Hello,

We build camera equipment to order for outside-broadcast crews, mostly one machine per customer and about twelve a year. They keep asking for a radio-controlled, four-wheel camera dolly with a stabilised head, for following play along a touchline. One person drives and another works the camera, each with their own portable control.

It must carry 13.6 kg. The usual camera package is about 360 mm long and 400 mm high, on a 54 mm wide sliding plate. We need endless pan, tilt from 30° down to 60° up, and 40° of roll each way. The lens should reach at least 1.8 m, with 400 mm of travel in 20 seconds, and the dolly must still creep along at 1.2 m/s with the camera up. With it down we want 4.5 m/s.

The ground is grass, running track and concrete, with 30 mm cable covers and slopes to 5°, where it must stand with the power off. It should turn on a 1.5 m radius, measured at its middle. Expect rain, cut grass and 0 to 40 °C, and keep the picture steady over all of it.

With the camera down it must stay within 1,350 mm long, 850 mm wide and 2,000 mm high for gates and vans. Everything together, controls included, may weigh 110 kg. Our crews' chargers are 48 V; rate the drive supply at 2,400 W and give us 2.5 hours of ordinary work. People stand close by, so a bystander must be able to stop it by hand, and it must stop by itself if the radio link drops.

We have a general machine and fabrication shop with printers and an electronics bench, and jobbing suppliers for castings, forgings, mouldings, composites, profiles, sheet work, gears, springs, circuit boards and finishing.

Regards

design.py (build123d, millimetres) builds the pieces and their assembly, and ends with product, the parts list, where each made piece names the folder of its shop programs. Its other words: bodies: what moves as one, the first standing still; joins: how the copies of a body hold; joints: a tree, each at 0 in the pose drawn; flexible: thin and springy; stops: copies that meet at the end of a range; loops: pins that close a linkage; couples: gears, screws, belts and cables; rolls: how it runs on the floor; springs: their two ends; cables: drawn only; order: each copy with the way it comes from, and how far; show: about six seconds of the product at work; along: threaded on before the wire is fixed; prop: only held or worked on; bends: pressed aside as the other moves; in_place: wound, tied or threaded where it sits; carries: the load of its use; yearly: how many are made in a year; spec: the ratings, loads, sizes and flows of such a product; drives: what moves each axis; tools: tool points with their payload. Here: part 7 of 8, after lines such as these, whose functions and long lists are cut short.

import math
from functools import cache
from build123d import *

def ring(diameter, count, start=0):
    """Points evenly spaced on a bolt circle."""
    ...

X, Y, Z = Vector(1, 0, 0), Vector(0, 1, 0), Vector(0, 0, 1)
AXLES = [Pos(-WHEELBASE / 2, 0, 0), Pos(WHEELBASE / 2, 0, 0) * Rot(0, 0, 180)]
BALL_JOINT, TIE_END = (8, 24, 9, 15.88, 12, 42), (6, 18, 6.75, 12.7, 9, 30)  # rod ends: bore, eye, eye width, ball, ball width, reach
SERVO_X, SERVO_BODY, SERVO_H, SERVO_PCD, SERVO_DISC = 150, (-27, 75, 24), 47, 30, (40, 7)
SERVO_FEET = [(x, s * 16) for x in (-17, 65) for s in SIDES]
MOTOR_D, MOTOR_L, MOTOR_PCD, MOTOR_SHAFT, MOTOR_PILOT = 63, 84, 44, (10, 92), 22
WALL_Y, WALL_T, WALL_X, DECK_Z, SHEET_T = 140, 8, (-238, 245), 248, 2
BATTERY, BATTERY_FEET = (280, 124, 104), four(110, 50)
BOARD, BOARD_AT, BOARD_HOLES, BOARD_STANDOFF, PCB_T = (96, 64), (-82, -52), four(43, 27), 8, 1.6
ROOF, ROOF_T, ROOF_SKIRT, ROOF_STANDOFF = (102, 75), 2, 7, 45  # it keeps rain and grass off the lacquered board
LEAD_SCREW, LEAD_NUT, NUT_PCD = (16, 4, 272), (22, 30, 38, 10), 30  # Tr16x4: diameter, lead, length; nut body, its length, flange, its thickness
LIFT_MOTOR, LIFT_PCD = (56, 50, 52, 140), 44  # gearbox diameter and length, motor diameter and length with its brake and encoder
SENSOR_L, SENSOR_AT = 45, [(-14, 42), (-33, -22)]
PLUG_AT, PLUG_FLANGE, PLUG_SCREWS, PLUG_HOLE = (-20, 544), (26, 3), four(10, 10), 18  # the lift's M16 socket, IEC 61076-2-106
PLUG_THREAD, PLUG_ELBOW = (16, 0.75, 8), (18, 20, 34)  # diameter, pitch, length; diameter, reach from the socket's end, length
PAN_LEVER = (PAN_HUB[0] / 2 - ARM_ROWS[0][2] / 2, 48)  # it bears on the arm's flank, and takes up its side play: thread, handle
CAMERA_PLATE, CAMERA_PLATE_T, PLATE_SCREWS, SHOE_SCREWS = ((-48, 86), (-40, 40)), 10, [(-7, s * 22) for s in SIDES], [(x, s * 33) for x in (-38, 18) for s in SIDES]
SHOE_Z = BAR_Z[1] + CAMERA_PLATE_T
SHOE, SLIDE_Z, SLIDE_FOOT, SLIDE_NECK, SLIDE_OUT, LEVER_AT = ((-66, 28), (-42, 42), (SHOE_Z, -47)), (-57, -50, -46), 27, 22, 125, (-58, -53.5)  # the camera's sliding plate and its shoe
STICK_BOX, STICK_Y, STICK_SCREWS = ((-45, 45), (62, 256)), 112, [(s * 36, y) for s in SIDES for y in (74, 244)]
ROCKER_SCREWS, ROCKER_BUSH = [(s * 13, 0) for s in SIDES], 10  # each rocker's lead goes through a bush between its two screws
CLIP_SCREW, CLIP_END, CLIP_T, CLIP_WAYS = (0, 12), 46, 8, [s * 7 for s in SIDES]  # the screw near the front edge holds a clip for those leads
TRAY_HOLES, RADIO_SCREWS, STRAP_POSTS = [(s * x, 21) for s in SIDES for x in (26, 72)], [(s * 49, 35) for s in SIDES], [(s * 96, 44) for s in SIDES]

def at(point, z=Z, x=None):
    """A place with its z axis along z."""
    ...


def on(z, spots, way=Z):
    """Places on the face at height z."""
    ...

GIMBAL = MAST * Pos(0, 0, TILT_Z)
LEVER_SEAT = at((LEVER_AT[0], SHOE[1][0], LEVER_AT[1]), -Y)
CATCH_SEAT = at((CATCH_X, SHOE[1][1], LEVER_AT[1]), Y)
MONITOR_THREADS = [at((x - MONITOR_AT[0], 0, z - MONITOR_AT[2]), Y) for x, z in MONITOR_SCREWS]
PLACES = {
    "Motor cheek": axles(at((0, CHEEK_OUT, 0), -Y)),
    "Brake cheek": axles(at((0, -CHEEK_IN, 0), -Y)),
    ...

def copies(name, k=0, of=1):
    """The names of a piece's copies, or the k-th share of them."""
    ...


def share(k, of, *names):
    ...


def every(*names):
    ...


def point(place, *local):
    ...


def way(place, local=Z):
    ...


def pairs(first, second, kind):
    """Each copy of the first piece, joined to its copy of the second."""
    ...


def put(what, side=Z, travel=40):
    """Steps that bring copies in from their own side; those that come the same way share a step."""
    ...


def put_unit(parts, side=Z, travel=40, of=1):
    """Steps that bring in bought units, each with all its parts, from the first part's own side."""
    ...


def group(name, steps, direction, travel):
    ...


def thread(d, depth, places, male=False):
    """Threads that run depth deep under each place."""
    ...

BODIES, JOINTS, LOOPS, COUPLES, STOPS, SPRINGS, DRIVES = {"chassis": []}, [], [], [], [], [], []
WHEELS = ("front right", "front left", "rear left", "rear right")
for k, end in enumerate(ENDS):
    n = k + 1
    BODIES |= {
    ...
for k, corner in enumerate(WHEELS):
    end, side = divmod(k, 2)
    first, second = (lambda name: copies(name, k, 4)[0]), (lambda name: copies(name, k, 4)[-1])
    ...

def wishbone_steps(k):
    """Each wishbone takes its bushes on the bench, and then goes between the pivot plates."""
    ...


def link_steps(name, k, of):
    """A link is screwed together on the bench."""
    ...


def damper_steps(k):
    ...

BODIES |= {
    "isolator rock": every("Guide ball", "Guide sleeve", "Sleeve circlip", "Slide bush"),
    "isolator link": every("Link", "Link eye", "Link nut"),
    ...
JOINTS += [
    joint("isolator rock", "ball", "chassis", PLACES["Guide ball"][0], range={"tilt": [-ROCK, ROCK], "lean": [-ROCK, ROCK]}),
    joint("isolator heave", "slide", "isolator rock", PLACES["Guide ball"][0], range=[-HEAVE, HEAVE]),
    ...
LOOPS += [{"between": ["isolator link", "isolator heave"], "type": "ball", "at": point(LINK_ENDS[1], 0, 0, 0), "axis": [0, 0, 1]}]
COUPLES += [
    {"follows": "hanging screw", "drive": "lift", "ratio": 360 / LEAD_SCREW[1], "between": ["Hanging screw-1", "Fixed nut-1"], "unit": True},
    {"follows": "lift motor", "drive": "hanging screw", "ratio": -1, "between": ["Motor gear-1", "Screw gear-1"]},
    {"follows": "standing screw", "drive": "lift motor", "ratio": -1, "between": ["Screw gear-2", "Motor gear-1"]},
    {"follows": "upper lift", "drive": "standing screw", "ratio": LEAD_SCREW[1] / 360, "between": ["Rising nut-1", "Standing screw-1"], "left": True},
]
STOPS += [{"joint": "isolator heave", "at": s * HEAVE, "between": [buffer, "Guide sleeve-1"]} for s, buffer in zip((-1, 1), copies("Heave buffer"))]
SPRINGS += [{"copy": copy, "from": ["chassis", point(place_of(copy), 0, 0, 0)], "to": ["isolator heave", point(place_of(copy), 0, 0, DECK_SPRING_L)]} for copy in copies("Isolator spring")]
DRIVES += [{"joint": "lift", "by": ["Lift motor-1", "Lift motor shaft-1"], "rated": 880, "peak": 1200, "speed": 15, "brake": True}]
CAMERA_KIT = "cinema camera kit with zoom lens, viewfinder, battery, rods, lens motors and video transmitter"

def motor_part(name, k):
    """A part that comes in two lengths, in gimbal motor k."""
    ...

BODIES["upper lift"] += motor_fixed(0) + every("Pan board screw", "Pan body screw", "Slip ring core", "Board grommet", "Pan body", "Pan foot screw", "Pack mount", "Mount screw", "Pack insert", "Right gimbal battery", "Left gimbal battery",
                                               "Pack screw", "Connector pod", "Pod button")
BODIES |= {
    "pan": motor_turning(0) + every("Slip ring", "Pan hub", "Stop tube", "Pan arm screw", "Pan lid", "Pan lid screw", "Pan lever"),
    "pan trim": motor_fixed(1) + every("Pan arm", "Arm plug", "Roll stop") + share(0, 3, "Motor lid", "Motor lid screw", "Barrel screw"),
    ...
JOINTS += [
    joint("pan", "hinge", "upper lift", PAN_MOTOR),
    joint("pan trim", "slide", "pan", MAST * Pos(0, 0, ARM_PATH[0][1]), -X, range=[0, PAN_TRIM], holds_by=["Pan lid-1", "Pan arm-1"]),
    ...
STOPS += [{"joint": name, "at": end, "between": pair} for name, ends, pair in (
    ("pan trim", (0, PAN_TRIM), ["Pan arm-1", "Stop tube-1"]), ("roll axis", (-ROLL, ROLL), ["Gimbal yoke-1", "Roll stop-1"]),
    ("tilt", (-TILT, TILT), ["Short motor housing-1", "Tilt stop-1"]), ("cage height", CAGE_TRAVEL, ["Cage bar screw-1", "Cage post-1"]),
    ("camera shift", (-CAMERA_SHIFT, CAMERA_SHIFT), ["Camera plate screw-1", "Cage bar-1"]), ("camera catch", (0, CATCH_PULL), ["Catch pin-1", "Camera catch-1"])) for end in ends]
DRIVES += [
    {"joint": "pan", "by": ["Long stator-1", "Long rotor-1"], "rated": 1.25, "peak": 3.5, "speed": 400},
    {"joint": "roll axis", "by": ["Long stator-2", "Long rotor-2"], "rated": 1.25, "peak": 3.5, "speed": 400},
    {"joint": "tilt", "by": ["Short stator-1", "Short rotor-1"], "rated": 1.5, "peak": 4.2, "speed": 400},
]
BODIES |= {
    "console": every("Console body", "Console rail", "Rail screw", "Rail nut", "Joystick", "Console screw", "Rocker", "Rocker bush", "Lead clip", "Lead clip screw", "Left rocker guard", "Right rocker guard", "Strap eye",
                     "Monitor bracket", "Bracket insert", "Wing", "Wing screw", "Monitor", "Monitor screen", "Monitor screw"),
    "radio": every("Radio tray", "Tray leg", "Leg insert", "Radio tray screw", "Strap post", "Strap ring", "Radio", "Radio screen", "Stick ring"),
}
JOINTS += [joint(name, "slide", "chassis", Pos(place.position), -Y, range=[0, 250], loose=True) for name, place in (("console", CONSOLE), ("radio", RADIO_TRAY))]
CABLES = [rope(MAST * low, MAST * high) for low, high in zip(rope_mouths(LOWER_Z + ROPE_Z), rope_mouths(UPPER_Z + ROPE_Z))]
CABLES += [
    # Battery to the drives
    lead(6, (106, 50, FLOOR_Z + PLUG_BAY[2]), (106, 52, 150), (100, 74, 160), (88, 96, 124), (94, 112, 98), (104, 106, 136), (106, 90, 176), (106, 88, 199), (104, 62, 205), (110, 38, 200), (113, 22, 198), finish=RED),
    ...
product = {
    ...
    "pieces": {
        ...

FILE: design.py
        "Drive motor stator": {"bought": "brushless outrunner motor 6384, 100 KV, 48 V 1000 W, 1.8 N m, Hall sensors, keyed shaft 10 x 92", "finish": "black anodised", "material": "steel and copper", "grams": 680, "threads": thread(4, 10, on(0, ring(MOTOR_PCD, 4, 45), -Z))},
        "Drive motor rotor": {"bought": "brushless outrunner motor 6384, 100 KV, 48 V 1000 W, 1.8 N m, Hall sensors, keyed shaft 10 x 92", "finish": "black anodised", "material": "steel with magnets", "grams": 470},
        "Motor key": {"bought": "parallel key DIN6885 A 3 x 3 x 10, steel C45", "finish": "steel", "material": "steel C45", "grams": 0.7},
        "Motor screw": {"bought": "ISO10642 M4x16"},
        "Brake body": {"bought": "spring-applied brake 1.5 N m (reduced spring set), 24 V, bore 10, 87 x 42.3, flange", "finish": "zinc steel", "material": "mild steel S235", "grams": 1083},
        "Brake rotor": {"bought": "spring-applied brake 1.5 N m (reduced spring set), 24 V, bore 10, 87 x 42.3, flange", "finish": "black linings", "material": "steel hub, aluminium disc with linings", "grams": 80},
        "Brake screw": {"bought": "ISO4762 M4x50"},
        "Motor shroud": {"folder": "motor_shroud", "material": "ASA", "finish": "black plastic"},
        "Brake shroud": {"folder": "brake_shroud", "material": "ASA", "finish": "black plastic"},
        "Shroud screw": {"bought": "ISO7380 M4x12"},
        "Steering servo": {"bought": "geared steering servo 24 V 60 W, 250:1, 20 N m, with overload clutch (40 N m) and output angle sensor", "finish": "black anodised", "material": "aluminium and steel", "grams": 720, "threads": thread(5, 14, on(0, SERVO_FEET, -Z))},
        "Servo output": {"bought": "geared steering servo 24 V 60 W, 250:1, 20 N m, with overload clutch (40 N m) and output angle sensor", "finish": "steel", "material": "steel", "grams": 70, "threads": thread(5, SERVO_DISC[1] - 0.1, on(SERVO_DISC[1], ring(SERVO_PCD, 4, 45)))},
        "Steering horn": {"folder": "steering_horn", "material": "aluminium 6061-T6", "finish": "black anodised"},
        "Horn screw": {"bought": "ISO4762 M5x16"},
        "Pivot plate": {"folder": "pivot_plate", "material": "aluminium 6061-T6", "finish": "black anodised"},
        "Pivot plate screw": {"bought": "ISO4762 M5x25"},
        "Lower wishbone": {"folder": "lower_wishbone", "material": "aluminium 7075-T6", "finish": "black anodised"},
        "Upper wishbone": {"folder": "upper_wishbone", "material": "aluminium 7075-T6", "finish": "black anodised"},
        "Wishbone bush": {"bought": "flanged plain bush 8 x 10 x 10, flange 15, plastic", "finish": "dark grey plastic", "material": "acetal (POM)", "grams": 0.6},
        "Pivot pin": {"bought": "clevis pin 8 x 100, hardened and ground, with clip groove", "finish": "steel", "material": "hardened steel", "grams": 41},
        "Pivot clip": {"bought": "DIN6799 7"},
        "Ball joint eye": {"bought": "rod end with stud M8, bore 8, heat-treated, PTFE lined", "finish": "zinc steel", "material": "alloy steel 42CrMo4", "grams": 21.7, "threads": thread(8, 25, [at((0, -BALL_JOINT[5], 0), -Y)], True)},
        "Ball joint ball": {"bought": "rod end with stud M8, bore 8, heat-treated, PTFE lined", "finish": "chrome", "material": "bearing steel", "grams": 10.3},
        "Ball joint nut": {"bought": "ISO4035 M8"},
        "Lower joint ring": {"bought": "spherical plain bearing GE8, 8 x 19 x 12, PTFE lined", "finish": "steel", "material": "bearing steel", "grams": 8},
        "Lower joint ball": {"bought": "spherical plain bearing GE8, 8 x 19 x 12, PTFE lined", "finish": "steel", "material": "bearing steel", "grams": 10},
        "Ball joint spacer": {"folder": "ball_joint_spacer", "material": "stainless steel 303", "finish": "stainless steel"},
        "Kingpin bolt": {"bought": "ISO4762 M8x30"},
        "Upright": {"folder": "upright", "material": "aluminium 7075-T6", "finish": "black anodised"},
        "Steering arm": {"folder": "steering_arm", "material": "aluminium 7075-T6", "finish": "black anodised"},
        "Steering arm screw": {"bought": "ISO4762 M5x20"},
        "Wheel bearing outer": {"bought": "BEARING 6003"},
        "Wheel bearing inner": {"bought": "BEARING 6003"},
        "Inner bearing spacer": {"folder": "inner_bearing_spacer", "material": "stainless steel 303", "finish": "stainless steel"},
        "Outer bearing spacer": {"folder": "outer_bearing_spacer", "material": "aluminium 6061-T6", "finish": "aluminium"},
        "Bearing circlip": {"bought": "bore circlip DIN 472 35 x 1.5, groove 37 x 1.6", "finish": "blackened steel", "material": "spring steel", "grams": 3.5, "flexible": True},
        "Stub axle": {"folder": "stub_axle", "material": "alloy steel 42CrMo4", "finish": "blackened steel"},
        "Hub key": {"bought": "parallel key DIN6885 A 5 x 5 x 16, steel C45", "finish": "steel", "material": "steel C45", "grams": 3},
        "Hub": {"folder": "hub", "material": "aluminium 7075-T6", "finish": "aluminium"},
        "Hub washer": {"bought": "ISO7089 M12"},
        "Hub nut": {"bought": "ISO7040 M12"},
        "Rim": {"bought": "kart wheel, 5 inch magnesium rim with slick tyre 270 x 165", "finish": "#8a7040 paint", "material": "magnesium", "grams": 620},
        "Tyre": {"bought": "kart wheel, 5 inch magnesium rim with slick tyre 270 x 165", "finish": "black rubber", "material": "rubber", "grams": 1400},
        "Tyre valve": {"bought": "kart wheel, 5 inch magnesium rim with slick tyre 270 x 165", "finish": "#b03030 paint", "material": "aluminium", "grams": 6},
        "Wheel screw": {"bought": "ISO4762 M8x20"},
        "Half-shaft": {"bought": "double Cardan shaft 25 x 135, bores 12, needle crosses, 40 N m", "finish": "blackened steel", "material": "hardened steel", "grams": 190},
        "Shaft cross": {"bought": "double Cardan shaft 25 x 135, bores 12, needle crosses, 40 N m", "finish": "steel", "material": "hardened steel", "grams": 13},
        "Shaft yoke": {"bought": "double Cardan shaft 25 x 135, bores 12, needle crosses, 40 N m", "finish": "blackened steel", "material": "hardened steel", "grams": 52},
        "Yoke pin": {"bought": "coiled spring pin 4 x 24, heavy duty", "finish": "blackened steel", "material": "spring steel", "grams": 2},
        "Tie rod": {"folder": "tie_rod", "material": "stainless steel 303", "finish": "stainless steel"},
        "Tie rod eye": {"bought": "rod end with tapped shank M6, bore 6, PTFE lined", "finish": "zinc steel", "material": "zinc steel", "grams": 19.6, "threads": thread(6, 12, [at((0, -TIE_END[5], 0), -Y)])},
        "Tie rod ball": {"bought": "rod end with tapped shank M6, bore 6, PTFE lined", "finish": "chrome", "material": "bearing steel", "grams": 5.4},
        "Tie rod nut": {"bought": "ISO4035 M6"},
        "Tie rod spacer": {"folder": "tie_rod_spacer", "material": "stainless steel 303", "finish": "stainless steel"},
        "Tie rod bolt": {"bought": "ISO4762 M6x20"},
        "Front tower": {"folder": "front_tower", "material": "aluminium 6061-T6", "finish": "black anodised"},
        "Rear tower": {"folder": "rear_tower", "material": "aluminium 6061-T6", "finish": "black anodised"},
        "Tower screw": {"bought": "ISO4762 M5x20"},
        "Front damper": {"bought": "piggyback oil damper, 245 between eyes, with preload collar and bump stop", "finish": "polished aluminium", "material": "aluminium", "grams": 210},

        "Front damper rod": {"bought": "piggyback oil damper, 245 between eyes, with preload collar and bump stop", "finish": "chrome", "material": "steel", "grams": 80},
        "Front spring": {"folder": "front_spring", "material": "spring steel", "finish": "zinc steel"},
        "Rear damper": {"bought": "piggyback oil damper, 170 between eyes, with preload collar and bump stop", "finish": "polished aluminium", "material": "aluminium", "grams": 160},
        "Rear damper rod": {"bought": "piggyback oil damper, 170 between eyes, with preload collar and bump stop", "finish": "chrome", "material": "steel", "grams": 75},
        "Rear spring": {"folder": "rear_spring", "material": "spring steel", "finish": "#a03020 paint"},
        "Spring cup": {"bought": "slotted spring seat 33 x 8 for oil damper, snap-on", "finish": "black plastic", "material": "PA6-GF30", "grams": 5},
        "Damper spacer": {"folder": "damper_spacer", "material": "aluminium 6061-T6", "finish": "aluminium"},
        "Damper sleeve": {"folder": "damper_sleeve", "material": "stainless steel 303", "finish": "stainless steel"},
        "Damper top screw": {"bought": "ISO7380 M8x35", "finish": "blackened steel"},
        "Damper nut": {"bought": "ISO4035 M8"},
        "Damper foot screw": {"bought": "ISO7380 M8x25", "finish": "blackened steel"},
        "Floor": {"folder": "floor", "material": "aluminium 6061-T6", "finish": "black anodised"},
        "Cheek screw": {"bought": "ISO10642 M5x16"},
        "Cheek dowel": {"bought": "dowel pin ISO 8734 4 x 12, stainless", "finish": "stainless steel", "material": "stainless steel", "grams": 1.2},
        "Servo screw": {"bought": "ISO10642 M5x16"},
        "Right wall": {"folder": "right_wall", "material": "aluminium 6061-T6", "finish": "black anodised"},
        "Left wall": {"folder": "left_wall", "material": "aluminium 6061-T6", "finish": "black anodised"},
        "Wall screw": {"bought": "ISO7380 M4x16"},
        "Hood": {"folder": "hood", "material": "aluminium 5052-H32", "finish": "black paint"},
        "Hood back": {"folder": "hood_back", "material": "aluminium 5052-H32", "finish": "black paint"},
        "Hood grommet": {"bought": "rubber grommet for a 10 hole in 2 sheet, bore 4", "finish": "black rubber", "material": "rubber", "grams": 1},
        "Hood screw": {"bought": "ISO7380 M4x12", "finish": "blackened steel"},
        "Front deck": {"folder": "front_deck", "material": "aluminium 5052-H32", "finish": "black paint"},
        "Rear deck": {"folder": "rear_deck", "material": "aluminium 5052-H32", "finish": "black paint"},
        "Deck screw": {"bought": "ISO7380 M4x10", "finish": "blackened steel"},
        "Right nose panel": {"folder": "right_nose_panel", "material": "aluminium 5052-H32", "finish": "black paint"},
        "Left nose panel": {"folder": "left_nose_panel", "material": "aluminium 5052-H32", "finish": "black paint"},
        "Panel screw": {"bought": "ISO7380 M5x10"},
        "Belt guard": {"folder": "belt_guard", "material": "aluminium 5052-H32", "finish": "black paint"},
        "Nose guard": {"folder": "nose_guard", "material": "aluminium 5052-H32", "finish": "black paint"},
        "Under guard": {"folder": "under_guard", "material": "aluminium 5052-H32", "finish": "black paint"},
        "Under guard screw": {"bought": "ISO7380 M4x10", "finish": "blackened steel"},
        "Guard screw": {"bought": "ISO7380 M4x10", "finish": "blackened steel"},
        "Side member": {"folder": "side_member", "material": "aluminium 6061-T6", "finish": "aluminium"},
        "Member screw": {"bought": "ISO7380 M6x12"},
        "Cross member": {"folder": "cross_member", "material": "aluminium 6061-T6", "finish": "aluminium"},
        "Boss washer": {"folder": "boss_washer", "material": "aluminium 6061-T6", "finish": "dark grey anodised"},
        "Boss screw": {"bought": "ISO4762 M8x25", "finish": "blackened steel"},
        "Cross member screw": {"bought": "ISO7380 M5x16"},
        "Charge socket": {"bought": "battery charge socket, 2 poles, 60 V 30 A", "finish": "#b0502a plastic", "material": "PA6 and brass", "grams": 16},
        "Charge socket screw": {"bought": "ISO7380 M4x20"},
        "Bumper bracket": {"folder": "bumper_bracket", "material": "aluminium 6061-T6", "finish": "black anodised"},
        "Bracket screw": {"bought": "ISO4762 M6x20"},
        "Front carrier": {"folder": "front_carrier", "material": "aluminium 6061-T6", "finish": "dark grey anodised"},
        "Rear carrier": {"folder": "rear_carrier", "material": "aluminium 6061-T6", "finish": "dark grey anodised"},
        "Front bumper": {"folder": "front_bumper", "material": "HDPE", "finish": "white plastic"},
        "Rear bumper": {"folder": "rear_bumper", "material": "HDPE", "finish": "white plastic"},
        "Large washer": {"folder": "large_washer", "material": "aluminium 6061-T6", "finish": "black anodised"},
        "Small washer": {"folder": "small_washer", "material": "aluminium 6061-T6", "finish": "dark grey anodised"},
        "Bumper screw": {"bought": "ISO7380 M6x35"},
        "Carrier screw": {"bought": "ISO7380 M6x20"},
        "Aerial box": {"folder": "aerial_box", "material": "ASA", "finish": "black plastic"},
        "Aerial box screw": {"bought": "ISO7380 M4x12"},
        "Gusset insert": {"bought": "INSERT M4x8"},
        "Gusset screw": {"bought": "ISO7380 M4x16", "finish": "blackened steel"},
        "Aerial lid": {"folder": "aerial_lid", "material": "ASA", "finish": "black plastic"},
        "Aerial lid insert": {"bought": "INSERT M3x8"},
        "Aerial lid screw": {"bought": "ISO7380 M3x10"},
        "Aerial": {"bought": "whip aerial 2.4 GHz, 102 long, push-in foot", "finish": "#3a8fd0 plastic", "material": "TPU", "grams": 4},
        "Receiver": {"bought": "radio receiver 2.4 GHz, four aerial ports, 5 V, serial output, with fail-safe", "finish": "black plastic", "material": "ABS", "grams": 35},
        "Battery": {"bought": "lithium battery pack 48 V 15 Ah, 60 A, in a metal case with tapped feet, power and charge plugs in one bay, management board, protection and thermistor", "finish": "dark grey plastic", "material": "lithium cells in an aluminium case", "grams": 5200, "threads": thread(5, 12, on(0, BATTERY_FEET, -Z))},
        "Battery hatch": {"folder": "battery_hatch", "material": "aluminium 5052-H32", "finish": "black paint"},
        "Battery screw": {"bought": "ISO7380 M5x12"},
        "Hatch screw": {"bought": "ISO7380 M5x8"},
        "Tray pillar": {"folder": "tray_pillar", "material": "aluminium 6061-T6", "finish": "aluminium"},
        "Pillar foot screw": {"bought": "ISO10642 M5x16"},
        "Electronics tray": {"folder": "electronics_tray", "material": "aluminium 5052-H32", "finish": "black paint"},
        "Tray screw": {"bought": "ISO7380 M5x12"},
        "Tray nut": {"bought": "CLINCH M4"},
        "Tray grommet": {"bought": "rubber grommet for a 25 hole in 3 sheet, bore 19", "finish": "black rubber", "material": "rubber", "grams": 2},
        "Grip pillar": {"folder": "grip_pillar", "material": "aluminium 6061-T6", "finish": "aluminium"},
        "Grip pillar screw": {"bought": "ISO7380 M5x12"},
        "Cord grip": {"bought": "twin cord grip for cables of 4 and 6, one screw M5", "finish": "black plastic", "material": "PA6", "grams": 3},
        "Cord grip screw": {"bought": "ISO7380 M5x20"},
        "Motor controller": {"bought": "brushless motor controller 48 V 50 A, CAN, regenerative, with fan", "finish": "dark grey anodised", "material": "aluminium", "grams": 290},
        "Controller fan": {"bought": "brushless motor controller 48 V 50 A, CAN, regenerative, with fan", "finish": "aluminium", "material": "aluminium", "grams": 35},
        "Converter": {"bought": "DC-DC converter 48 V to 24 V, 15 A", "finish": "aluminium", "material": "aluminium, potted", "grams": 270},
        "Contactor": {"bought": "contactor 60 V 100 A with precharge, coil 24 V", "finish": "black plastic", "material": "PA6 and copper", "grams": 180},
        "Main fuse": {"bought": "fuse holder with fuse 58 V 60 A", "finish": "black plastic", "material": "PA6 and copper", "grams": 45},
        "Converter fuse": {"bought": "fuse holder with fuse 58 V 10 A", "finish": "black plastic", "material": "PA6 and copper", "grams": 40},
        "Unit screw": {"bought": "ISO7380 M4x8"},
        "Board standoff": {"bought": "hexagon standoff M3 x 8, male and female", "finish": "brass", "material": "brass", "grams": 1.6, "threads": thread(3, 6, [Pos(0, 0, BOARD_STANDOFF)]) + thread(3, 5, [Location()], True)},
        "Vehicle board": {"folder": "vehicle_board", "material": "FR4", "finish": "green"},
        "Roof standoff": {"bought": "hexagon standoff M3 x 45, male and female", "finish": "brass", "material": "brass", "grams": 9, "threads": thread(3, 6, [Pos(0, 0, ROOF_STANDOFF)]) + thread(3, 5, [Location()], True)},
        "Board roof": {"folder": "board_roof", "material": "ASA", "finish": "black plastic"},
        "Board screw": {"bought": "ISO7380 M3x6"},
        "Stop button": {"bought": "latching stop button M22, mushroom head, two opening contacts", "finish": "red plastic", "material": "PA6", "grams": 50, "threads": [{"male": True, "d": 22, "pitch": 1.5, "from": [0, 0, 0], "to": [0, 0, -45]}]},
        "Main switch": {"bought": "main switch 22 mm, 60 V 80 A", "finish": "black plastic", "material": "PA6 and copper", "grams": 70, "threads": [{"male": True, "d": 22, "pitch": 1.5, "from": [0, 0, 0], "to": [0, 0, -45]}]},
        "Switch ring": {"bought": "knurled fixing ring M22x1.5", "finish": "black plastic", "material": "PA6", "grams": 2, "threads": [{"male": False, "d": 22, "pitch": 1.5, "from": [0, 0, 0], "to": [0, 0, 6]}]},
        "Isolator post": {"folder": "isolator_post", "material": "aluminium 6061-T6", "finish": "black anodised"},
        "Post foot screw": {"bought": "ISO10642 M6x20"},
        "Post head screw": {"bought": "ISO10642 M6x25"},
        "Lower plate": {"folder": "lower_plate", "material": "aluminium 6061-T6", "finish": "aluminium"},
        "Upper plate": {"folder": "upper_plate", "material": "aluminium 6061-T6", "finish": "aluminium"},
        "Spring seat": {"folder": "spring_seat", "material": "aluminium 6061-T6", "finish": "aluminium"},
        "Lower seat screw": {"bought": "ISO7380 M5x20"},
        "Upper seat screw": {"bought": "ISO10642 M5x20"},
        "Isolator spring": {"folder": "isolator_spring", "material": "spring steel", "finish": "blackened steel"},
        "Rope screw": {"bought": "ISO4026 M4x5"},
        "Guide ring": {"bought": "spherical plain bearing GE35, 35 x 55 x 25, PTFE lined", "finish": "steel", "material": "bearing steel", "grams": 115},
        "Guide ball": {"bought": "spherical plain bearing GE35, 35 x 55 x 25, PTFE lined", "finish": "steel", "material": "bearing steel", "grams": 115},
        "Guide post": {"folder": "guide_post", "material": "aluminium 7075-T6", "finish": "dark grey anodised"},
        "Guide post screw": {"bought": "ISO4762 M5x20"},
        "Retainer": {"folder": "retainer", "material": "aluminium 6061-T6", "finish": "black anodised"},
        "Retainer screw": {"bought": "ISO4762 M4x20"},
        "Guide sleeve": {"folder": "guide_sleeve", "material": "aluminium 6061-T6", "finish": "black anodised"},
        "Sleeve circlip": {"bought": "shaft circlip DIN 471 35 x 1.5, groove 33 x 1.6", "finish": "blackened steel", "material": "spring steel", "grams": 4, "flexible": True},
        "Slide bush": {"bought": "wrapped plain bush 24 x 27 x 20, PTFE lined", "finish": "bronze", "material": "bronze and PTFE", "grams": 18},
        "Heave buffer": {"bought": "rubber washer 24 x 36 x 4, 70 Shore A", "finish": "black rubber", "material": "rubber EPDM", "grams": 3},
        "Stop washer": {"folder": "stop_washer", "material": "aluminium 6061-T6", "finish": "aluminium"},
        "Stop washer screw": {"bought": "ISO7380 M8x20", "finish": "blackened steel"},
        "Keel plate": {"folder": "keel_plate", "material": "aluminium 6061-T6", "finish": "black anodised"},
        "Keel bush": {"bought": "bonded rubber bush 35 x 80 x 36, 70 Shore A, radial rate 1500 N/mm", "finish": "black rubber", "material": "rubber NR", "grams": 290},
        "Keel screw": {"bought": "ISO4026 M6x10"},
        "Post brace": {"folder": "post_brace", "material": "aluminium 6061-T6", "finish": "black anodised"},
        "Brace screw": {"bought": "ISO7380 M5x16", "finish": "blackened steel"},
        "Stop box": {"folder": "stop_box", "material": "ASA", "finish": "yellow plastic"},
        "Stop box insert": {"bought": "INSERT M4x8"},
        "Stop box screw": {"bought": "ISO4762 M4x20"},
        "Stop cable bush": {"bought": "flanged cable bush 12 x 12, bore 10", "finish": "black plastic", "material": "PA6", "grams": 0.6},
        "Service cable bush": {"bought": "flanged cable bush 12 x 12, bore 10", "finish": "black plastic", "material": "PA6", "grams": 0.6},
        "Lift cable bush": {"bought": "flanged cable bush 12 x 12, bore 10", "finish": "black plastic", "material": "PA6", "grams": 0.6},
        "Head cable bush": {"bought": "flanged cable bush 12 x 3, bore 10", "finish": "black plastic", "material": "PA6", "grams": 0.2},
        "Link block": {"folder": "link_block", "material": "aluminium 6061-T6", "finish": "aluminium"},
        "Link block screw": {"bought": "ISO7380 M5x22"},
        "Link pillar": {"folder": "link_pillar", "material": "aluminium 6061-T6", "finish": "aluminium"},
        "Link pillar screw": {"bought": "ISO7380 M6x30", "finish": "blackened steel"},
        "Link hanger": {"folder": "link_hanger", "material": "aluminium 6061-T6", "finish": "aluminium"},
        "Link hanger screw": {"bought": "ISO10642 M6x25"},
        "Link": {"folder": "tie_rod", "material": "stainless steel 303", "finish": "stainless steel"},
        "Link eye": {"bought": "rod end with tapped shank M6, bore 6, PTFE lined", "finish": "zinc steel", "material": "zinc steel", "grams": 19.6, "threads": thread(6, 12, [at((0, -TIE_END[5], 0), -Y)])},
        "Link ball": {"bought": "rod end with tapped shank M6, bore 6, PTFE lined", "finish": "chrome", "material": "bearing steel", "grams": 5.4},
        "Link nut": {"bought": "ISO4035 M6"},
        "Link spacer": {"folder": "tie_rod_spacer", "material": "stainless steel 303", "finish": "stainless steel"},
        "Link bolt": {"bought": "ISO4762 M6x20"},
        "Outer tube": {"folder": "outer_tube", "material": "aluminium 6063-T6", "finish": "aluminium"},
        "Middle tube": {"folder": "middle_tube", "material": "aluminium 6063-T6", "finish": "aluminium"},
        "Inner tube": {"folder": "inner_tube", "material": "aluminium 6063-T6", "finish": "aluminium"},
        "Outer collar": {"folder": "outer_collar", "material": "acetal (POM)", "finish": "light grey plastic"},
        "Middle collar": {"folder": "middle_collar", "material": "acetal (POM)", "finish": "light grey plastic"},
        "Collar screw": {"bought": "ISO7380 M5x20"},
        "Collar glide": {"folder": "glide", "material": "acetal (POM)", "finish": "light grey plastic"},
        "Collar shim": {"bought": "shim ring 10 x 16 x 1.4, stainless, DIN 988", "finish": "stainless steel", "material": "stainless steel", "grams": 1.4},
        "Middle guide": {"folder": "middle_guide", "material": "acetal (POM)", "finish": "white plastic"},
        "Inner guide": {"folder": "inner_guide", "material": "acetal (POM)", "finish": "white plastic"},
        "Guide glide": {"folder": "glide", "material": "acetal (POM)", "finish": "light grey plastic"},
        "Guide shim": {"bought": "shim ring 10 x 16 x 1.4, stainless, DIN 988", "finish": "stainless steel", "material": "stainless steel", "grams": 1.4},
        "Screw carrier": {"folder": "screw_carrier", "material": "aluminium 6061-T6", "finish": "aluminium"},
        "Nut carrier": {"folder": "nut_carrier", "material": "aluminium 6061-T6", "finish": "aluminium"},
        "Tube foot screw": {"bought": "ISO4762 M5x30"},
        "Stage screw": {"bought": "ISO4762 M5x35"},
        "Lift motor": {"bought": "planetary gear motor 56 mm, 14:1, 24 V 55 W, 1.6 N m at 230 rpm, with spring-applied holding brake and two Hall channels", "finish": "zinc steel", "material": "steel and zinc", "grams": 1800, "threads": thread(5, 10, on(0, ring(LIFT_PCD, 4, 45), -Z))},
        "Lift motor shaft": {"bought": "planetary gear motor 56 mm, 14:1, 24 V 55 W, 1.6 N m at 230 rpm, with spring-applied holding brake and two Hall channels", "finish": "steel", "material": "steel C45", "grams": 40},
        "Lift motor screw": {"bought": "ISO10642 M5x20"},
        "Screw gear": {"folder": "screw_gear", "material": "steel C45", "finish": "blackened steel"},
        "Gear pin": {"bought": "coiled spring pin 4 x 24, heavy duty", "finish": "blackened steel", "material": "spring steel", "grams": 2},
        "Motor gear": {"folder": "motor_gear", "material": "steel C45", "finish": "blackened steel"},
        "Gear set screw": {"bought": "ISO4026 M5x6"},
        "Hanging screw": {"bought": "lead screw Tr16x4 right-hand, 272 long, end turned and cross-drilled, with flanged bronze nut", "finish": "steel", "material": "steel C45", "grams": 370, "threads": [{"male": True, "d": LEAD_SCREW[0], "pitch": LEAD_SCREW[1], "from": [0, 0, 0], "to": [0, 0, LEAD_SCREW[2]]}]},
        "Fixed nut": {"bought": "lead screw Tr16x4 right-hand, 272 long, end turned and cross-drilled, with flanged bronze nut", "finish": "bronze", "material": "bronze", "grams": 125, "threads": [{"male": False, "d": LEAD_SCREW[0], "pitch": LEAD_SCREW[1], "from": [0, 0, LEAD_NUT[3]], "to": [0, 0, -LEAD_NUT[1]]}]},
        "Standing screw": {"bought": "lead screw Tr16x4 left-hand, 272 long, end turned and cross-drilled, with flanged bronze nut", "finish": "steel", "material": "steel C45", "grams": 370, "threads": [{"male": True, "d": LEAD_SCREW[0], "pitch": LEAD_SCREW[1], "hand": "left", "from": [0, 0, 0], "to": [0, 0, LEAD_SCREW[2]]}]},
        "Rising nut": {"bought": "lead screw Tr16x4 left-hand, 272 long, end turned and cross-drilled, with flanged bronze nut", "finish": "bronze", "material": "bronze", "grams": 125, "threads": [{"male": False, "d": LEAD_SCREW[0], "pitch": LEAD_SCREW[1], "hand": "left", "from": [0, 0, LEAD_NUT[3]], "to": [0, 0, -LEAD_NUT[1]]}]},
        "Lift nut screw": {"bought": "ISO4762 M4x16"},
        "Lift bearing outer": {"bought": "BEARING 6001"},
        "Lift bearing inner": {"bought": "BEARING 6001"},
        "Nut rod": {"folder": "nut_rod", "material": "stainless steel 303", "finish": "stainless steel"},
        "Nut plate": {"folder": "nut_plate", "material": "aluminium 7075-T6", "finish": "aluminium"},
        "Rod foot screw": {"bought": "ISO4762 M5x25"},
        "Rod head screw": {"bought": "ISO4762 M5x20"},
        "End sensor": {"bought": "inductive proximity sensor M8x1, 2 mm on all metals, 24 V, normally closed", "finish": "nickel", "material": "brass", "grams": 14, "threads": [{"male": True, "d": 8, "pitch": 1, "from": [0, 0, 0], "to": [0, 0, -SENSOR_L]}]},
        "Sensor nut": {"bought": "ISO4035 M8x1"},
        "Lead post": {"folder": "lead_post", "material": "aluminium 6061-T6", "finish": "aluminium"},
        "Lead post screw": {"bought": "ISO4762 M4x16"},
        "Cable tie": {"bought": "nylon tie strap 3.6 wide, drawn round post and cable", "finish": "black plastic", "material": "PA66", "grams": 0.3},
        "Column socket": {"bought": "square flange panel socket M16, 12 poles, keyed, 3 A a contact", "finish": "nickel", "material": "zinc and brass", "grams": 16,
                          "threads": [{"male": True, "d": PLUG_THREAD[0], "pitch": PLUG_THREAD[1], "from": [0, 0, PLUG_FLANGE[1]], "to": [0, 0, PLUG_FLANGE[1] + PLUG_THREAD[2]]}]},
        "Column socket screw": {"bought": "ISO7380 M3x6"},
        "Column plug": {"bought": "angled cable plug M16, 12 poles, keyed, 3 A a contact, with screw ring", "finish": "nickel", "material": "zinc and brass", "grams": 45,
                        "threads": [{"male": False, "d": PLUG_THREAD[0], "pitch": PLUG_THREAD[1], "from": [0, 0, 2 - PLUG_THREAD[2]], "to": [0, 0, 0]}]},
        "Outer duct": {"folder": "outer_duct", "material": "aluminium 6063-T6", "finish": "aluminium"},
        "Inner duct": {"folder": "inner_duct", "material": "aluminium 6063-T6", "finish": "aluminium"},
        "Clamp saddle": {"folder": "clamp_saddle", "material": "PETG", "finish": "#c8281e plastic"},
        "Clamp strap": {"folder": "clamp_strap", "material": "PETG", "finish": "#c8281e plastic"},
        "Red arm": {"folder": "red_arm", "material": "PETG", "finish": "#c8281e plastic"},
        "Arm strip": {"folder": "arm_strip", "material": "rubber EPDM", "finish": "black rubber"},
        "Clamp insert": {"bought": "INSERT M5x8"},
        "Clamp screw": {"bought": "thread-forming screw for plastics 5 x 30, socket head", "finish": "stainless steel", "material": "stainless steel", "grams": 5, "threads": [{"male": True, "d": 5, "pitch": -2.2, "from": [0, 0, 0], "to": [0, 0, -30]}]},
        "Clamp foot screw": {"bought": "ISO7380 M5x20"},
        "Red arm insert": {"bought": "INSERT M4x8"},
        "Red arm screw": {"bought": "ISO4762 M4x35"},
        "Service socket": {"bought": "square flange socket, 4 poles, keyed, for CAN service", "finish": "black plastic", "material": "PA6", "grams": 12},
        "Socket screw": {"bought": "TAPPING 2.9x9.5"},
        "Head sleeve": {"folder": "head_sleeve", "material": "PETG", "finish": "black plastic"},
        "Tube nut": {"bought": "CLINCH M4"},
        "Sleeve screw": {"bought": "ISO7380 M4x10"},
        "Head plate": {"folder": "head_plate", "material": "aluminium 6061-T6", "finish": "black anodised"},
        "Head plate screw": {"bought": "ISO10642 M5x30"},
        "Duct cap": {"folder": "duct_cap", "material": "ASA", "finish": "black plastic"},
        "Duct cap screw": {"bought": "ISO7380 M4x16"},
        "Duct insert": {"bought": "INSERT M4x5"},
        "Duct screw": {"bought": "ISO7380 M4x10"},
        "Long motor housing": {"folder": "long_motor_housing", "material": "aluminium 6061-T6", "finish": "black anodised"},
        "Short motor housing": {"folder": "short_motor_housing", "material": "aluminium 6061-T6", "finish": "black anodised"},
        "Long motor shaft": {"folder": "long_motor_shaft", "material": "aluminium 7075-T6", "finish": "aluminium"},
        "Short motor shaft": {"folder": "short_motor_shaft", "material": "aluminium 7075-T6", "finish": "aluminium"},
        "Long stator": {"bought": "frameless gimbal motor 70 x 18, 24 V, 1.25 N m, 3.5 N m peak", "finish": "copper", "material": "laminated steel and copper", "grams": 271},
        "Long rotor": {"bought": "frameless gimbal motor 70 x 18, 24 V, 1.25 N m, 3.5 N m peak", "finish": "nickel", "material": "steel ring with neodymium magnets", "grams": 112},
        "Short stator": {"bought": "frameless gimbal motor 70 x 10, 24 V, 0.75 N m, 2.1 N m peak", "finish": "copper", "material": "laminated steel and copper", "grams": 185},
        "Short rotor": {"bought": "frameless gimbal motor 70 x 10, 24 V, 0.75 N m, 2.1 N m peak", "finish": "nickel", "material": "steel ring with neodymium magnets", "grams": 72},
        "Front bearing outer": {"bought": "sealed ball bearing 6808-2RS, 40 x 52 x 7", "finish": "steel", "material": "bearing steel", "grams": 19},
        "Front bearing inner": {"bought": "sealed ball bearing 6808-2RS, 40 x 52 x 7", "finish": "steel", "material": "bearing steel", "grams": 13},
        "Wave washer": {"bought": "wave spring washer 47.2 x 51.8 for a 52 mm bearing, 3 high when free, 100 N at 1", "finish": "blackened steel", "material": "spring steel", "grams": 1.5, "flexible": True},
        "Shaft dowel": {"bought": "dowel pin ISO 8734 3 x 10, stainless", "finish": "stainless steel", "material": "stainless steel", "grams": 0.6},
        "Rear bearing outer": {"bought": "sealed ball bearing 6806-2RS, 30 x 42 x 7", "finish": "steel", "material": "bearing steel", "grams": 15},
        "Rear bearing inner": {"bought": "sealed ball bearing 6806-2RS, 30 x 42 x 7", "finish": "steel", "material": "bearing steel", "grams": 10},
        "Motor cover": {"folder": "motor_cover", "material": "aluminium 6061-T6", "finish": "aluminium"},
        "Encoder ring": {"bought": "encoder magnet ring 40 x 30 x 4, N48, two poles across its diameter", "finish": "nickel", "material": "sintered neodymium", "grams": 16.5},
        "Driver standoff": {"bought": "hexagon standoff M3 x 8, male and female, stud 12", "finish": "brass", "material": "brass", "grams": 2, "threads": thread(3, 6, [Pos(0, 0, BOARD_STANDOFF)]) + thread(3, 12, [Location()], True)},
        "Driver board": {"folder": "driver_board", "material": "FR4", "finish": "green"},
        "Pan board screw": {"bought": "ISO7380 M3x6"},
        "Motor lid": {"folder": "motor_lid", "material": "aluminium 6061-T6", "finish": "black anodised"},
        "Motor lid screw": {"bought": "ISO7380 M3x10", "finish": "blackened steel"},
        "Barrel screw": {"bought": "ISO7380 M4x10", "finish": "blackened steel"},
        "Pan body screw": {"bought": "ISO7380 M4x14", "finish": "blackened steel"},
        "Slip ring": {"bought": "capsule slip ring 16 x 30, 12 ways, 4 A each, five to a pole", "finish": "black plastic", "material": "ABS and gold contacts", "grams": 9},
        "Slip ring core": {"bought": "capsule slip ring 16 x 30, 12 ways, 4 A each, five to a pole", "finish": "brass", "material": "ABS and gold contacts", "grams": 5},
        "Board grommet": {"bought": "rubber grommet for an 8 hole in 1.6 sheet, bore 5", "finish": "black rubber", "material": "rubber", "grams": 0.4},
        "Cover bush": {"bought": "flanged cable bush 8 x 9, bore 6", "finish": "black plastic", "material": "PA6", "grams": 0.3},
        "Link bush": {"bought": "flanged cable bush 12 x 18, bore 10", "finish": "black plastic", "material": "PA6", "grams": 0.8},
        "Pan body": {"folder": "pan_body", "material": "aluminium 6061-T6", "finish": "black anodised"},
        "Pan foot screw": {"bought": "ISO4762 M5x18", "finish": "blackened steel"},
        "Pack mount": {"folder": "pack_mount", "material": "PETG", "finish": "black plastic"},
        "Mount screw": {"bought": "ISO7380 M4x14", "finish": "blackened steel"},
        "Pack insert": {"bought": "INSERT M4x8"},
        "Right gimbal battery": {"bought": "gimbal battery 22.8 V 98 Wh in its right-hand case, with protection, thermistor, ideal diode, on-off button and charge socket", "finish": "black plastic", "material": "lithium cells in PC-ABS", "grams": 600},
        "Left gimbal battery": {"bought": "gimbal battery 22.8 V 98 Wh in its left-hand case, with protection, thermistor, ideal diode, on-off button and charge socket", "finish": "black plastic", "material": "lithium cells in PC-ABS", "grams": 600},
        "Pack screw": {"bought": "ISO4762 M4x45", "finish": "blackened steel"},
        "Connector pod": {"folder": "connector_pod", "material": "ASA", "finish": "black plastic"},
        "Pod button": {"bought": "sealed low push button 12 mm, with two leads", "finish": "dark grey plastic", "material": "PA6", "grams": 3},
        "Pan arm": {"folder": "pan_arm", "material": "aluminium A356", "finish": "black paint"},
        "Pan hub": {"folder": "pan_hub", "material": "aluminium 6061-T6", "finish": "black anodised"},
        "Stop tube": {"folder": "stop_tube", "material": "stainless steel 303", "finish": "stainless steel"},
        "Pan arm screw": {"bought": "ISO4762 M5x18"},
        "Pan lid": {"folder": "pan_lid", "material": "aluminium 6061-T6", "finish": "black anodised"},
        "Pan lid screw": {"bought": "ISO10642 M5x16", "finish": "blackened steel"},
        "Pan lever": {"bought": "clamp lever M5 x 25, handle 48", "finish": "aluminium", "material": "aluminium and steel", "grams": 10, "threads": thread(5, PAN_LEVER[0] + 1, [Pos(0, 0, 1)], True)},
        "Arm plug": {"folder": "arm_plug", "material": "ASA", "finish": "black plastic"},
        "Gimbal yoke": {"folder": "gimbal_yoke", "material": "aluminium A356", "finish": "black paint"},
        "Yoke screw": {"bought": "ISO4762 M5x20"},
        "Yoke plug": {"bought": "rubber plug for a 44 bore, flat head 48", "finish": "black rubber", "material": "rubber", "grams": 7},
        "Cage post": {"folder": "cage_post", "material": "aluminium 6061-T6", "finish": "black anodised"},
        "Cage post screw": {"bought": "ISO7380 M5x30", "finish": "blackened steel"},
        "Post knob": {"bought": "knurled thumb screw M4 x 8, knob 18", "finish": "black anodised", "material": "aluminium", "grams": 7, "threads": thread(4, 8, [Location()], True)},
        "Cage bar": {"folder": "cage_bar", "material": "aluminium 6061-T6", "finish": "black anodised"},
        "Cage bar screw": {"bought": "ISO7380 M5x30", "finish": "blackened steel"},
        "Camera plate": {"folder": "camera_plate", "material": "aluminium 6061-T6", "finish": "black anodised"},
        "Camera plate screw": {"bought": "ISO4762 M6x35", "finish": "blackened steel"},
        "Plate washer": {"bought": "ISO7089 M6", "finish": "blackened steel"},
        "Inertial sensor": {"bought": "gimbal control unit with inertial sensor, radio and 14.4 V camera outputs", "finish": "black anodised", "material": "aluminium", "grams": 330},
        "Sensor screw": {"bought": "ISO7380 M4x12"},
        "Camera shoe": {"bought": "quick-release shoe for a 54 mm sliding camera plate", "finish": "black anodised", "material": "aluminium", "grams": 190, "threads": thread(4, 10, on(SHOE_Z, SHOE_SCREWS, -Z)) + thread(6, SHOE[1][1] - SLIDE_FOOT, [LEVER_SEAT]) + thread(8, SHOE[1][1] - SLIDE_FOOT, [CATCH_SEAT])},
        "Shoe screw": {"bought": "ISO7380 M4x16", "finish": "blackened steel"},
        "Clamp lever": {"bought": "clamp lever M6 x 19, handle 92", "finish": "dark grey anodised", "material": "aluminium and steel", "grams": 55, "threads": thread(6, SHOE[1][1] - SLIDE_FOOT + 4, [Pos(0, 0, 4)], True)},
        "Camera catch": {"bought": "indexing plunger M8, pin 4, stroke 4, with return spring", "material": "stainless steel", "finish": "stainless steel", "grams": 6, "threads": thread(8, 12, [Location()], True)},
        "Catch pin": {"bought": "indexing plunger M8, pin 4, stroke 4, with return spring", "material": "stainless steel", "finish": "black plastic", "grams": 5},
        "Tilt lock": {"bought": "knurled thumb screw M5 x 20 with nylon tip and locking patch", "finish": "blackened steel", "material": "steel", "grams": 9, "threads": thread(5, 20, [Pos(0, 0, 20)], True)},
        "Roll lock": {"bought": "knurled thumb screw M5 x 12 with nylon tip and locking patch", "finish": "blackened steel", "material": "steel", "grams": 8, "threads": thread(5, 12, [Pos(0, 0, 12)], True)},
        "Roll stop": {"bought": "dowel pin ISO 8734 6 x 12, stainless", "finish": "stainless steel", "material": "stainless steel", "grams": 2.7},
        "Tilt stop": {"bought": "dowel pin ISO 8734 5 x 22, stainless", "finish": "stainless steel", "material": "stainless steel", "grams": 3.4},
        "Camera body": {"bought": CAMERA_KIT, "finish": "#2a2c30 paint", "material": "magnesium", "grams": 1350, "prop": True},
        "Lens": {"bought": CAMERA_KIT, "finish": "black plastic", "material": "glass and polycarbonate", "grams": 353, "prop": True},
        "Camera top": {"bought": CAMERA_KIT, "finish": "black plastic", "material": "magnesium and polycarbonate", "grams": 420, "prop": True},
        "Camera battery": {"bought": CAMERA_KIT, "finish": "black plastic", "material": "lithium cells", "grams": 1450, "prop": True},
        "Camera rod": {"bought": CAMERA_KIT, "finish": "aluminium", "material": "aluminium", "grams": 30, "prop": True},
        "Lens drive": {"bought": CAMERA_KIT, "finish": "black anodised", "material": "aluminium", "grams": 380, "prop": True},
        "Video link": {"bought": CAMERA_KIT, "finish": "aluminium", "material": "aluminium", "grams": 140, "prop": True},
        "Console body": {"folder": "console_body", "material": "aluminium 5052-H32", "finish": "#141820 paint"},
        "Console rail": {"folder": "console_rail", "material": "aluminium 6061-T6", "finish": "aluminium"},
        "Rail screw": {"bought": "ISO7380 M4x10"},
        "Rail nut": {"bought": "CLINCH M4"},
        "Joystick": {"bought": "three-axis joystick panel with three setting dials and 2.4 GHz link", "finish": "black plastic", "material": "ABS", "grams": 420, "threads": thread(4, 8, on(0, STICK_SCREWS, -Z))},
        "Console screw": {"bought": "ISO7380 M4x8"},
        "Rocker": {"bought": "proportional zoom and focus rocker, 38 x 22", "finish": "light grey plastic", "material": "ABS", "grams": 18, "threads": thread(4, 10, on(0, ROCKER_SCREWS, -Z))},
        "Rocker bush": {"bought": "flanged cable bush 10 x 2, bore 8", "finish": "black plastic", "material": "PA6", "grams": 0.1},
        "Lead clip": {"bought": "twin cable clip for leads of 3, foot tapped M4", "finish": "black plastic", "material": "PA6", "grams": 4, "threads": thread(4, CLIP_T, [at((*CLIP_SCREW, 0))])},
        "Lead clip screw": {"bought": "ISO7380 M4x10"},
        "Left rocker guard": {"folder": "left_rocker_guard", "material": "ASA", "finish": "light grey plastic"},
        "Right rocker guard": {"folder": "right_rocker_guard", "material": "ASA", "finish": "light grey plastic"},
        "Strap eye": {"bought": "triangular strap eye with tapped foot M4", "finish": "stainless steel", "material": "stainless steel", "grams": 24, "threads": thread(4, 10, [at((0, 0, 0), -Z)])},
        "Monitor bracket": {"folder": "monitor_bracket", "material": "PETG", "finish": "light grey plastic"},
        "Bracket insert": {"bought": "INSERT M4x8"},
        "Wing": {"folder": "wing", "material": "aluminium 5052-H32", "finish": "aluminium"},
        "Wing screw": {"bought": "ISO7380 M4x10"},
        "Monitor": {"bought": "10 inch field monitor with sun hood, video receiver and battery", "finish": "black plastic", "material": "ABS", "grams": 900, "threads": thread(4, 9, MONITOR_THREADS)},
        "Monitor screen": {"bought": "10 inch field monitor with sun hood, video receiver and battery", "finish": "#10142a paint", "material": "glass", "grams": 60},
        "Monitor screw": {"bought": "ISO7380 M4x16"},
        "Radio tray": {"folder": "radio_tray", "material": "aluminium 5052-H32", "finish": "#6a6d78 paint"},
        "Tray leg": {"folder": "tray_leg", "material": "PETG", "finish": "black plastic"},
        "Leg insert": {"bought": "INSERT M4x8"},
        "Radio tray screw": {"bought": "ISO7380 M4x8"},
        "Strap post": {"folder": "strap_post", "material": "stainless steel 303", "finish": "stainless steel"},
        "Strap ring": {"bought": "split ring 32, wire 1.6", "finish": "nickel", "material": "steel", "grams": 1.6},
        "Radio": {"bought": "twin-stick radio transmitter 2.4 GHz, 16 channels, with battery", "finish": "#33353c plastic", "material": "ABS", "grams": 1000, "threads": thread(4, 9, on(-SHEET_T, RADIO_SCREWS))},
        "Radio screen": {"bought": "twin-stick radio transmitter 2.4 GHz, 16 channels, with battery", "finish": "#0c0c14 paint", "material": "glass", "grams": 20},
        "Stick ring": {"bought": "twin-stick radio transmitter 2.4 GHz, 16 channels, with battery", "finish": "aluminium", "material": "aluminium", "grams": 6},
    },
    "bodies": BODIES,
    "joints": JOINTS,
    "loops": LOOPS,
    "couples": COUPLES,
    "stops": STOPS,
    "springs": SPRINGS,
    "bends": [["Keel bush-1", "Guide sleeve-1"]],
    "drives": DRIVES,
    "rolls": {"along": [-1, 0, 0], "wheels": [[f"{corner} output", f"Tyre-{k + 1}"] for k, corner in enumerate(WHEELS)], "driven_by": "front right output"},
    "tools": [{"on": "Camera plate-1", "at": point(GIMBAL, 0, 0, 0), "payload_kg": 13.6}],
    "spec": {"grams": 78000, "volts": 48, "watts": 2400, "run_hours": 2.5, "size": [1193, None, 1729]},
    "carries": [{"on": ["Camera shoe-1"], "newtons": 135}],
    # 48 V, 60 A: battery, 60 A fuse, main switch, contactor, then the two motor controllers (50 A each), each with one cable of three phases and Hall lines to its drive motor.
    # 24 V, 15 A: the converter, fed behind the main switch through a 10 A fuse, supplies the vehicle board. That board has the outputs of the two steering servos (2.5 A each), the two drive brakes (0.9 A each)
    #   and the lift's brake (0.3 A), which all close without current, the contactor's coil and the lift motor (3.2 A, with its Hall lines), the inputs of the two end sensors, and the CAN bus of the controllers.
    #   The lift's nine conductors take eleven of the column plug's twelve 3 A pins: two for each motor lead, and brake, 24 V, ground, two Hall lines and two end sensors.
    #   The mast's CAN cable is looped through the service socket on its way up the duct.
    # The stop button on the mast holds in a 16 A relay, which feeds contactor, brakes, servos and lift: pressed, it cuts them all. The radio's stop switch, or 0.3 s without its signal, brakes and then opens the contactor.
    #   The two drive brakes give 200 N at the tyres, 0.24 g, about half of what lifts an axle with the mast raised and loaded. The gimbal stays up on its own batteries, so that the camera does not drop.
    # 5 V, 1 A: the vehicle board's regulator, for its logic, its tilt sensor and the receiver. By that sensor, the steering angle and the lift's height, the board limits speed, steering and ramps:
    #   lift down, 5 m/s, 0.2 g sideways and 0.3 g lengthwise; lift up, 1.5 m/s, 0.12 g and 0.2 g. A slope counts against these, and beyond 6 degrees the lift does not rise.
    # 22.8 V, 13 A, to which the control unit holds the sum: the gimbal's two batteries, each on its own socket of the pan driver (two 6.5 A pins a pole); the duct cable brings only CAN. 10 A at most go on through the slip ring (five 4 A ways a pole)
    #   and 0.75 mm2 cores in the hollow arms to the roll and tilt drivers (3.5 A peak each, absolute encoder on the board, stator leads through the motor cover), and to the control unit under the camera,
    #   which gives the camera package 14.4 V (2.5 A from the rail). The pod's button, on the pan driver, stops all four motors.
    "cables": CABLES,
    "joins": [
        *pairs("Differential bearing outer", [f"{c} cheek-{n}" for n in (1, 2) for c in ("Motor", "Brake")], "press"), *pairs("Differential bearing inner", "Differential case", "press"),
        *pairs("Layshaft bearing outer", [f"{c} cheek-{n}" for n in (1, 2) for c in ("Motor", "Brake")], "press"), *pairs("Layshaft bearing inner", "Layshaft", "press"),
        *pairs("Wheel bearing outer", "Upright", "press"), *pairs("Lower joint ring", "Lower wishbone", "press"), *pairs("Yoke pin", "Shaft yoke", "press"),
        *pairs("Cheek dowel", [f"{c} cheek-{n}" for n in (1, 2) for c in ("Motor", "Brake")], "press"),
        *pairs("Wishbone bush", [f"{c} wishbone-{n}" for n in (1, 2, 3, 4) for c in ("Lower", "Upper")], "press"),
        *pairs("Spring cup", every("Front damper rod", "Rear damper rod"), "snap"), *pairs("Pivot clip", "Pivot pin", "snap"), *pairs("Bearing circlip", "Upright", "snap"),
        # All brass inserts are melted into their plastic with a hot iron
        *pairs("Aerial lid insert", "Aerial box", "press"), *pairs("Gusset insert", "Aerial box", "press"), *pairs("Aerial", "Aerial box", "press"),
        ["Receiver-1", "Aerial box-1", "glue"],  # a pad of adhesive foam tape

        ["Hood back-1", "Hood-1", "weld"], ["Hood grommet-1", "Hood-1", "snap"], ["Tray grommet-1", "Electronics tray-1", "snap"], *pairs("Tray nut", "Electronics tray", "press"),
        ["Guide ring-1", "Lower plate-1", "press"], ["Guide sleeve-1", "Guide ball-1", "press"], ["Sleeve circlip-1", "Guide sleeve-1", "snap"], *pairs("Slide bush", "Guide sleeve", "press"), ["Keel bush-1", "Keel plate-1", "press"],
        ["Heave buffer-1", "Guide post-1", "glue"], ["Heave buffer-2", "Stop washer-1", "glue"], *pairs("Stop box insert", "Stop box", "press"), *pairs(every("Stop cable bush", "Service cable bush"), "Upper plate", "press"),
        *pairs("Lift bearing outer", "Screw carrier", "press"), ["Lift bearing inner-1", "Hanging screw-1", "press"], ["Lift bearing inner-2", "Standing screw-1", "press"],
        *pairs(copies("Clamp insert")[:-1], "Clamp saddle", "press"), [copies("Clamp insert")[-1], "Red arm-1", "press"], *pairs("Red arm insert", "Red arm", "press"), ["Arm strip-1", "Red arm-1", "glue"],
        ["Outer duct-1", "Clamp saddle-1", "clamp"], ["Outer duct-1", "Clamp strap-1", "clamp"], *pairs("Gear pin", "Screw gear", "press"), *pairs("Tube nut", "Inner tube", "press"), *pairs("Duct insert", "Duct cap", "press"),
        *pairs("Lift cable bush", ["Upper plate-1", "Upper plate-1", "Screw carrier-1"], "press"), ["Head cable bush-1", "Inner tube-1", "press"], *pairs("Cable tie", "Lead post", "tie"),
        *(join for k in range(4) for join in (
            *pairs(copies("Shaft dowel", k, 4), [motor_part("motor shaft", k)], "press"), [f"Front bearing inner-{k + 1}", motor_part("motor shaft", k), "press"],
            [f"Rear bearing outer-{k + 1}", f"Motor cover-{k + 1}", "press"], [f"Rear bearing inner-{k + 1}", motor_part("motor shaft", k), "press"],
            [motor_part("stator", k), motor_part("motor housing", k), "glue"], [motor_part("rotor", k), motor_part("motor shaft", k), "glue"], [f"Encoder ring-{k + 1}", motor_part("motor shaft", k), "glue"])),
        ["Slip ring-1", "Long motor shaft-1", "glue"], ["Board grommet-1", "Driver board-1", "snap"], ["Slip ring core-1", "Board grommet-1", "press"], ["Arm plug-1", "Pan arm-1", "glue"], *pairs("Pack insert", "Pack mount", "press"),
        *pairs("Cover bush", "Motor cover", "press"), *pairs("Link bush", every("Gimbal yoke", "Cage post"), "press"), ["Stop tube-1", "Pan hub-1", "glue"], ["Pod button-1", "Connector pod-1", "glue"], ["Yoke plug-1", "Gimbal yoke-1", "press"],
        ["Roll stop-1", "Long motor housing-2", "press"], ["Tilt stop-1", "Cage post-1", "press"],
        *pairs("Bracket insert", "Monitor bracket", "press"), *pairs("Leg insert", "Tray leg", "press"), ["Left rocker guard-1", "Console body-1", "glue"], ["Right rocker guard-1", "Console body-1", "glue"],
        *pairs("Rail nut", "Console body", "press"), *pairs("Rocker bush", "Console body", "press"), *pairs("Strap ring", "Strap post", "linked"),
    ],
    "order": [
        {"put": ["Floor-1"]},
        *put_unit(["Steering servo", "Servo output"], of=2), *put("Servo screw"), *put("Steering horn"), *put("Horn screw"),
        *put("Motor cheek", Y), *put(copies("Cheek screw")[0:3] + copies("Cheek screw")[6:9]),
        *put_unit(["Drive motor stator", "Drive motor rotor"], travel=110, of=2), *put("Motor screw"),
        *put_unit(["Differential bearing outer", "Differential bearing inner"], -Z, of=4)[::2], *put_unit(["Layshaft bearing outer", "Layshaft bearing inner"], -Z, of=4)[::2],
        *put("Layshaft", -Z), *put("Layshaft key", travel=10), *put(copies("Motor key")[::2], travel=10),
        *put("Large pulley", -Z, 70), *put("Motor pulley", -Z, 90), *put("Pulley set screw", travel=30), *put(copies("Motor key")[1::2], travel=10),
        *put_unit(["Differential case", "Differential output"], -Z, 90, 2), *put("Small pulley", -Z),
        # The endless belts, 5 slack without their idlers, are hooked round the small pulleys and slid onto the large ones before the second cheek goes on
        {"put": every("Motor belt"), "in_place": "threaded"}, {"put": every("Axle belt"), "in_place": "threaded"},
        *({"put": share(k, 2, "Motor idler axle", "Motor idler"), "from": [0, 0, 1], "travel": 60} for k in (0, 1)), *put(copies("Idler screw", 0, 2), travel=25),
        *put_unit(["Differential bearing outer", "Differential bearing inner"], of=4)[1::2], *put_unit(["Layshaft bearing outer", "Layshaft bearing inner"], of=4)[1::2],
        *put("Under guard", -Y, 120), *put("Brake cheek", travel=60), *put(copies("Cheek screw")[3:6] + copies("Cheek screw")[9:12]), *put("Under guard screw", travel=15),
        *({"put": share(k, 2, "Axle idler axle", "Axle idler"), "from": way(AXLES[k], Vector(-1, 0, 1).normalized()), "travel": 60} for k in (0, 1)), *put(copies("Idler screw", 1, 2), travel=25), *put("Cheek dowel", travel=20),
        *put_unit(["Brake body", "Brake rotor"], of=2), *put("Brake screw", travel=50), *put("Motor shroud", travel=100), *put("Brake shroud", travel=60), *put("Shroud screw", travel=100),
        *put("Pivot plate", X), *put("Pivot plate screw"),
        *put_unit(["Half-shaft", "Shaft cross", "Shaft yoke"], of=4), *put("Stub axle"), *put("Yoke pin", travel=30),
        *(step for k in range(4) for step in wishbone_steps(k)), *put("Pivot pin", travel=110), *put("Pivot clip", -X, 15),
        *(step for k in range(4) for step in group(f"ball joint {k + 1}", [{"put": share(k, 4, "Ball joint eye", "Ball joint ball")}, *put(copies("Ball joint nut", k, 4), -Z, 25)], way(PLACES["Ball joint eye"][k], Y), 25)),
        *put("Upright", travel=130), *put("Ball joint spacer", X, 30), *put("Kingpin bolt"),
        *put_unit(["Wheel bearing outer", "Wheel bearing inner"], travel=90, of=8)[::2], *put(copies("Inner bearing spacer")[::2], travel=80), *put("Outer bearing spacer", travel=80),
        *put_unit(["Wheel bearing outer", "Wheel bearing inner"], travel=70, of=8)[1::2], *put("Bearing circlip", travel=60), *put(copies("Inner bearing spacer")[1::2], travel=60),
        *put("Hub key", travel=10), *put("Hub", travel=50), *put("Hub washer"), *put("Hub nut"),
        *put("Steering arm", X), *put("Steering arm screw"), *put("Tie rod spacer", travel=10),
        *(step for k in range(4) for step in group(f"{WHEELS[k]} tie rod", link_steps("Tie rod", k, 4), Z, 10)), *put("Tie rod bolt", travel=25),
        *put("Front tower", -Z), *put("Rear tower", -Z), *put("Tower screw"), *put("Damper spacer"),
        *(step for k in range(4) for step in damper_steps(k)), *put("Damper sleeve", travel=15), *put("Damper top screw"), *put("Damper nut", travel=10), *put("Damper foot screw"),
        *group("battery", [{"put": ["Battery hatch-1"]}, *put("Battery"), *put("Battery screw")], -Z, 120), *put("Hatch screw"), *put("Tray pillar"), *put("Pillar foot screw"),
        *group("tray", [{"put": ["Electronics tray-1"]}, *put("Tray nut", travel=10), *put("Tray grommet", travel=10), *put("Grip pillar"), *put("Grip pillar screw")], Z, 80), *put("Tray screw"),
        *put_unit(["Motor controller", "Controller fan"], of=2), *put("Converter"), *put("Contactor"), *put("Main fuse"), *put("Converter fuse"), *put("Unit screw"),
        *put("Board standoff"), *put("Vehicle board"), *put("Roof standoff"), *put("Board roof"), *put("Board screw"), *put("Cord grip"), *put("Cord grip screw"),
        *put("Right wall", Y), *put("Left wall", Y), *put("Wall screw"), *put("Belt guard"), *put("Nose guard", -X), *put("Guard screw"),
        *put("Right nose panel", Y), *put("Left nose panel", -Y), *put("Panel screw"),
        *put("Front deck"), *group("rear deck", [{"put": ["Rear deck-1"]}, *put("Main switch", travel=60), *put(["Switch ring-2"], travel=50)], Z, 60),
        *({"put": [brace], "from": [0, 0, 1], "travel": 40} for brace in copies("Post brace")), *put("Brace screw"),
        *put("Deck screw"), *group("hood", [{"put": ["Hood-1"]}, *put("Hood back", X), *put("Hood grommet", travel=10)], Z, 120), *put("Hood screw"),
        *put("Side member", Y, 150), *put("Member screw"), *put("Cross member", Y, 90), *put("Boss washer"), *put("Boss screw"), *put("Cross member screw"), *put("Charge socket"), *put("Charge socket screw"),
        *put("Bumper bracket", -X, 80), *put("Bracket screw"), *put("Front carrier", -X, 180), *put("Rear carrier", -X, 150), *put("Front bumper"), *put("Rear bumper"),
        *put("Large washer"), *put("Small washer"), *put("Bumper screw"), *put("Carrier screw"),
        *group("aerial box", [{"put": ["Aerial box-1"]}, *put("Aerial lid insert"), *put("Gusset insert", travel=10), *put("Receiver", -X, 80), *put("Aerial")], Z, 50),
        *put("Aerial box screw", travel=20), *put("Gusset screw"), *put("Aerial lid"), *put("Aerial lid screw"),
        *put_unit(["Rim", "Tyre", "Tyre valve"], travel=120, of=4), *put("Wheel screw"),
        *group("mast", [
            {"put": ["Lower plate-1"]}, *put_unit(["Guide ring", "Guide ball"]), *put("Retainer"), *put("Retainer screw"),
            *group("guide sleeve", [{"put": ["Guide sleeve-1"]}, *put("Slide bush", travel=25)], Z, 150), *put("Sleeve circlip", -Z, 120),
            *put(copies("Spring seat", 0, 2)), *put("Lower seat screw"), *put(copies("Rope screw", 0, 2), travel=8), *put("Isolator post", -Z), *put("Post head screw"),
            *group("keel", [{"put": ["Keel plate-1"]}, *put("Keel bush")], -Z, 250), *put("Keel screw", travel=15),
            *group("link block", [{"put": ["Link block-1"]}, *put("Link pillar"), *put("Link pillar screw")], -Y, 70), *put("Link block screw"), *put("Isolator spring", travel=50),
            *group("deck", [
                {"put": ["Upper plate-1"]}, *put(copies("Spring seat", 1, 2)), *put("Upper seat screw"), *put(copies("Rope screw", 1, 2), travel=8), *put("Link hanger", -Z), *put("Link hanger screw"),
                *put(copies("Lift cable bush")[:2], travel=15), *put("Guide post", -Z), *put("Guide post screw"), *put(["Heave buffer-1"], travel=190), *put(every("Stop cable bush", "Service cable bush"), travel=15), *put("Nut rod"), *put("Rod foot screw"), *put(["End sensor-1"], -Z, 50), *put(["Sensor nut-1"], travel=20),
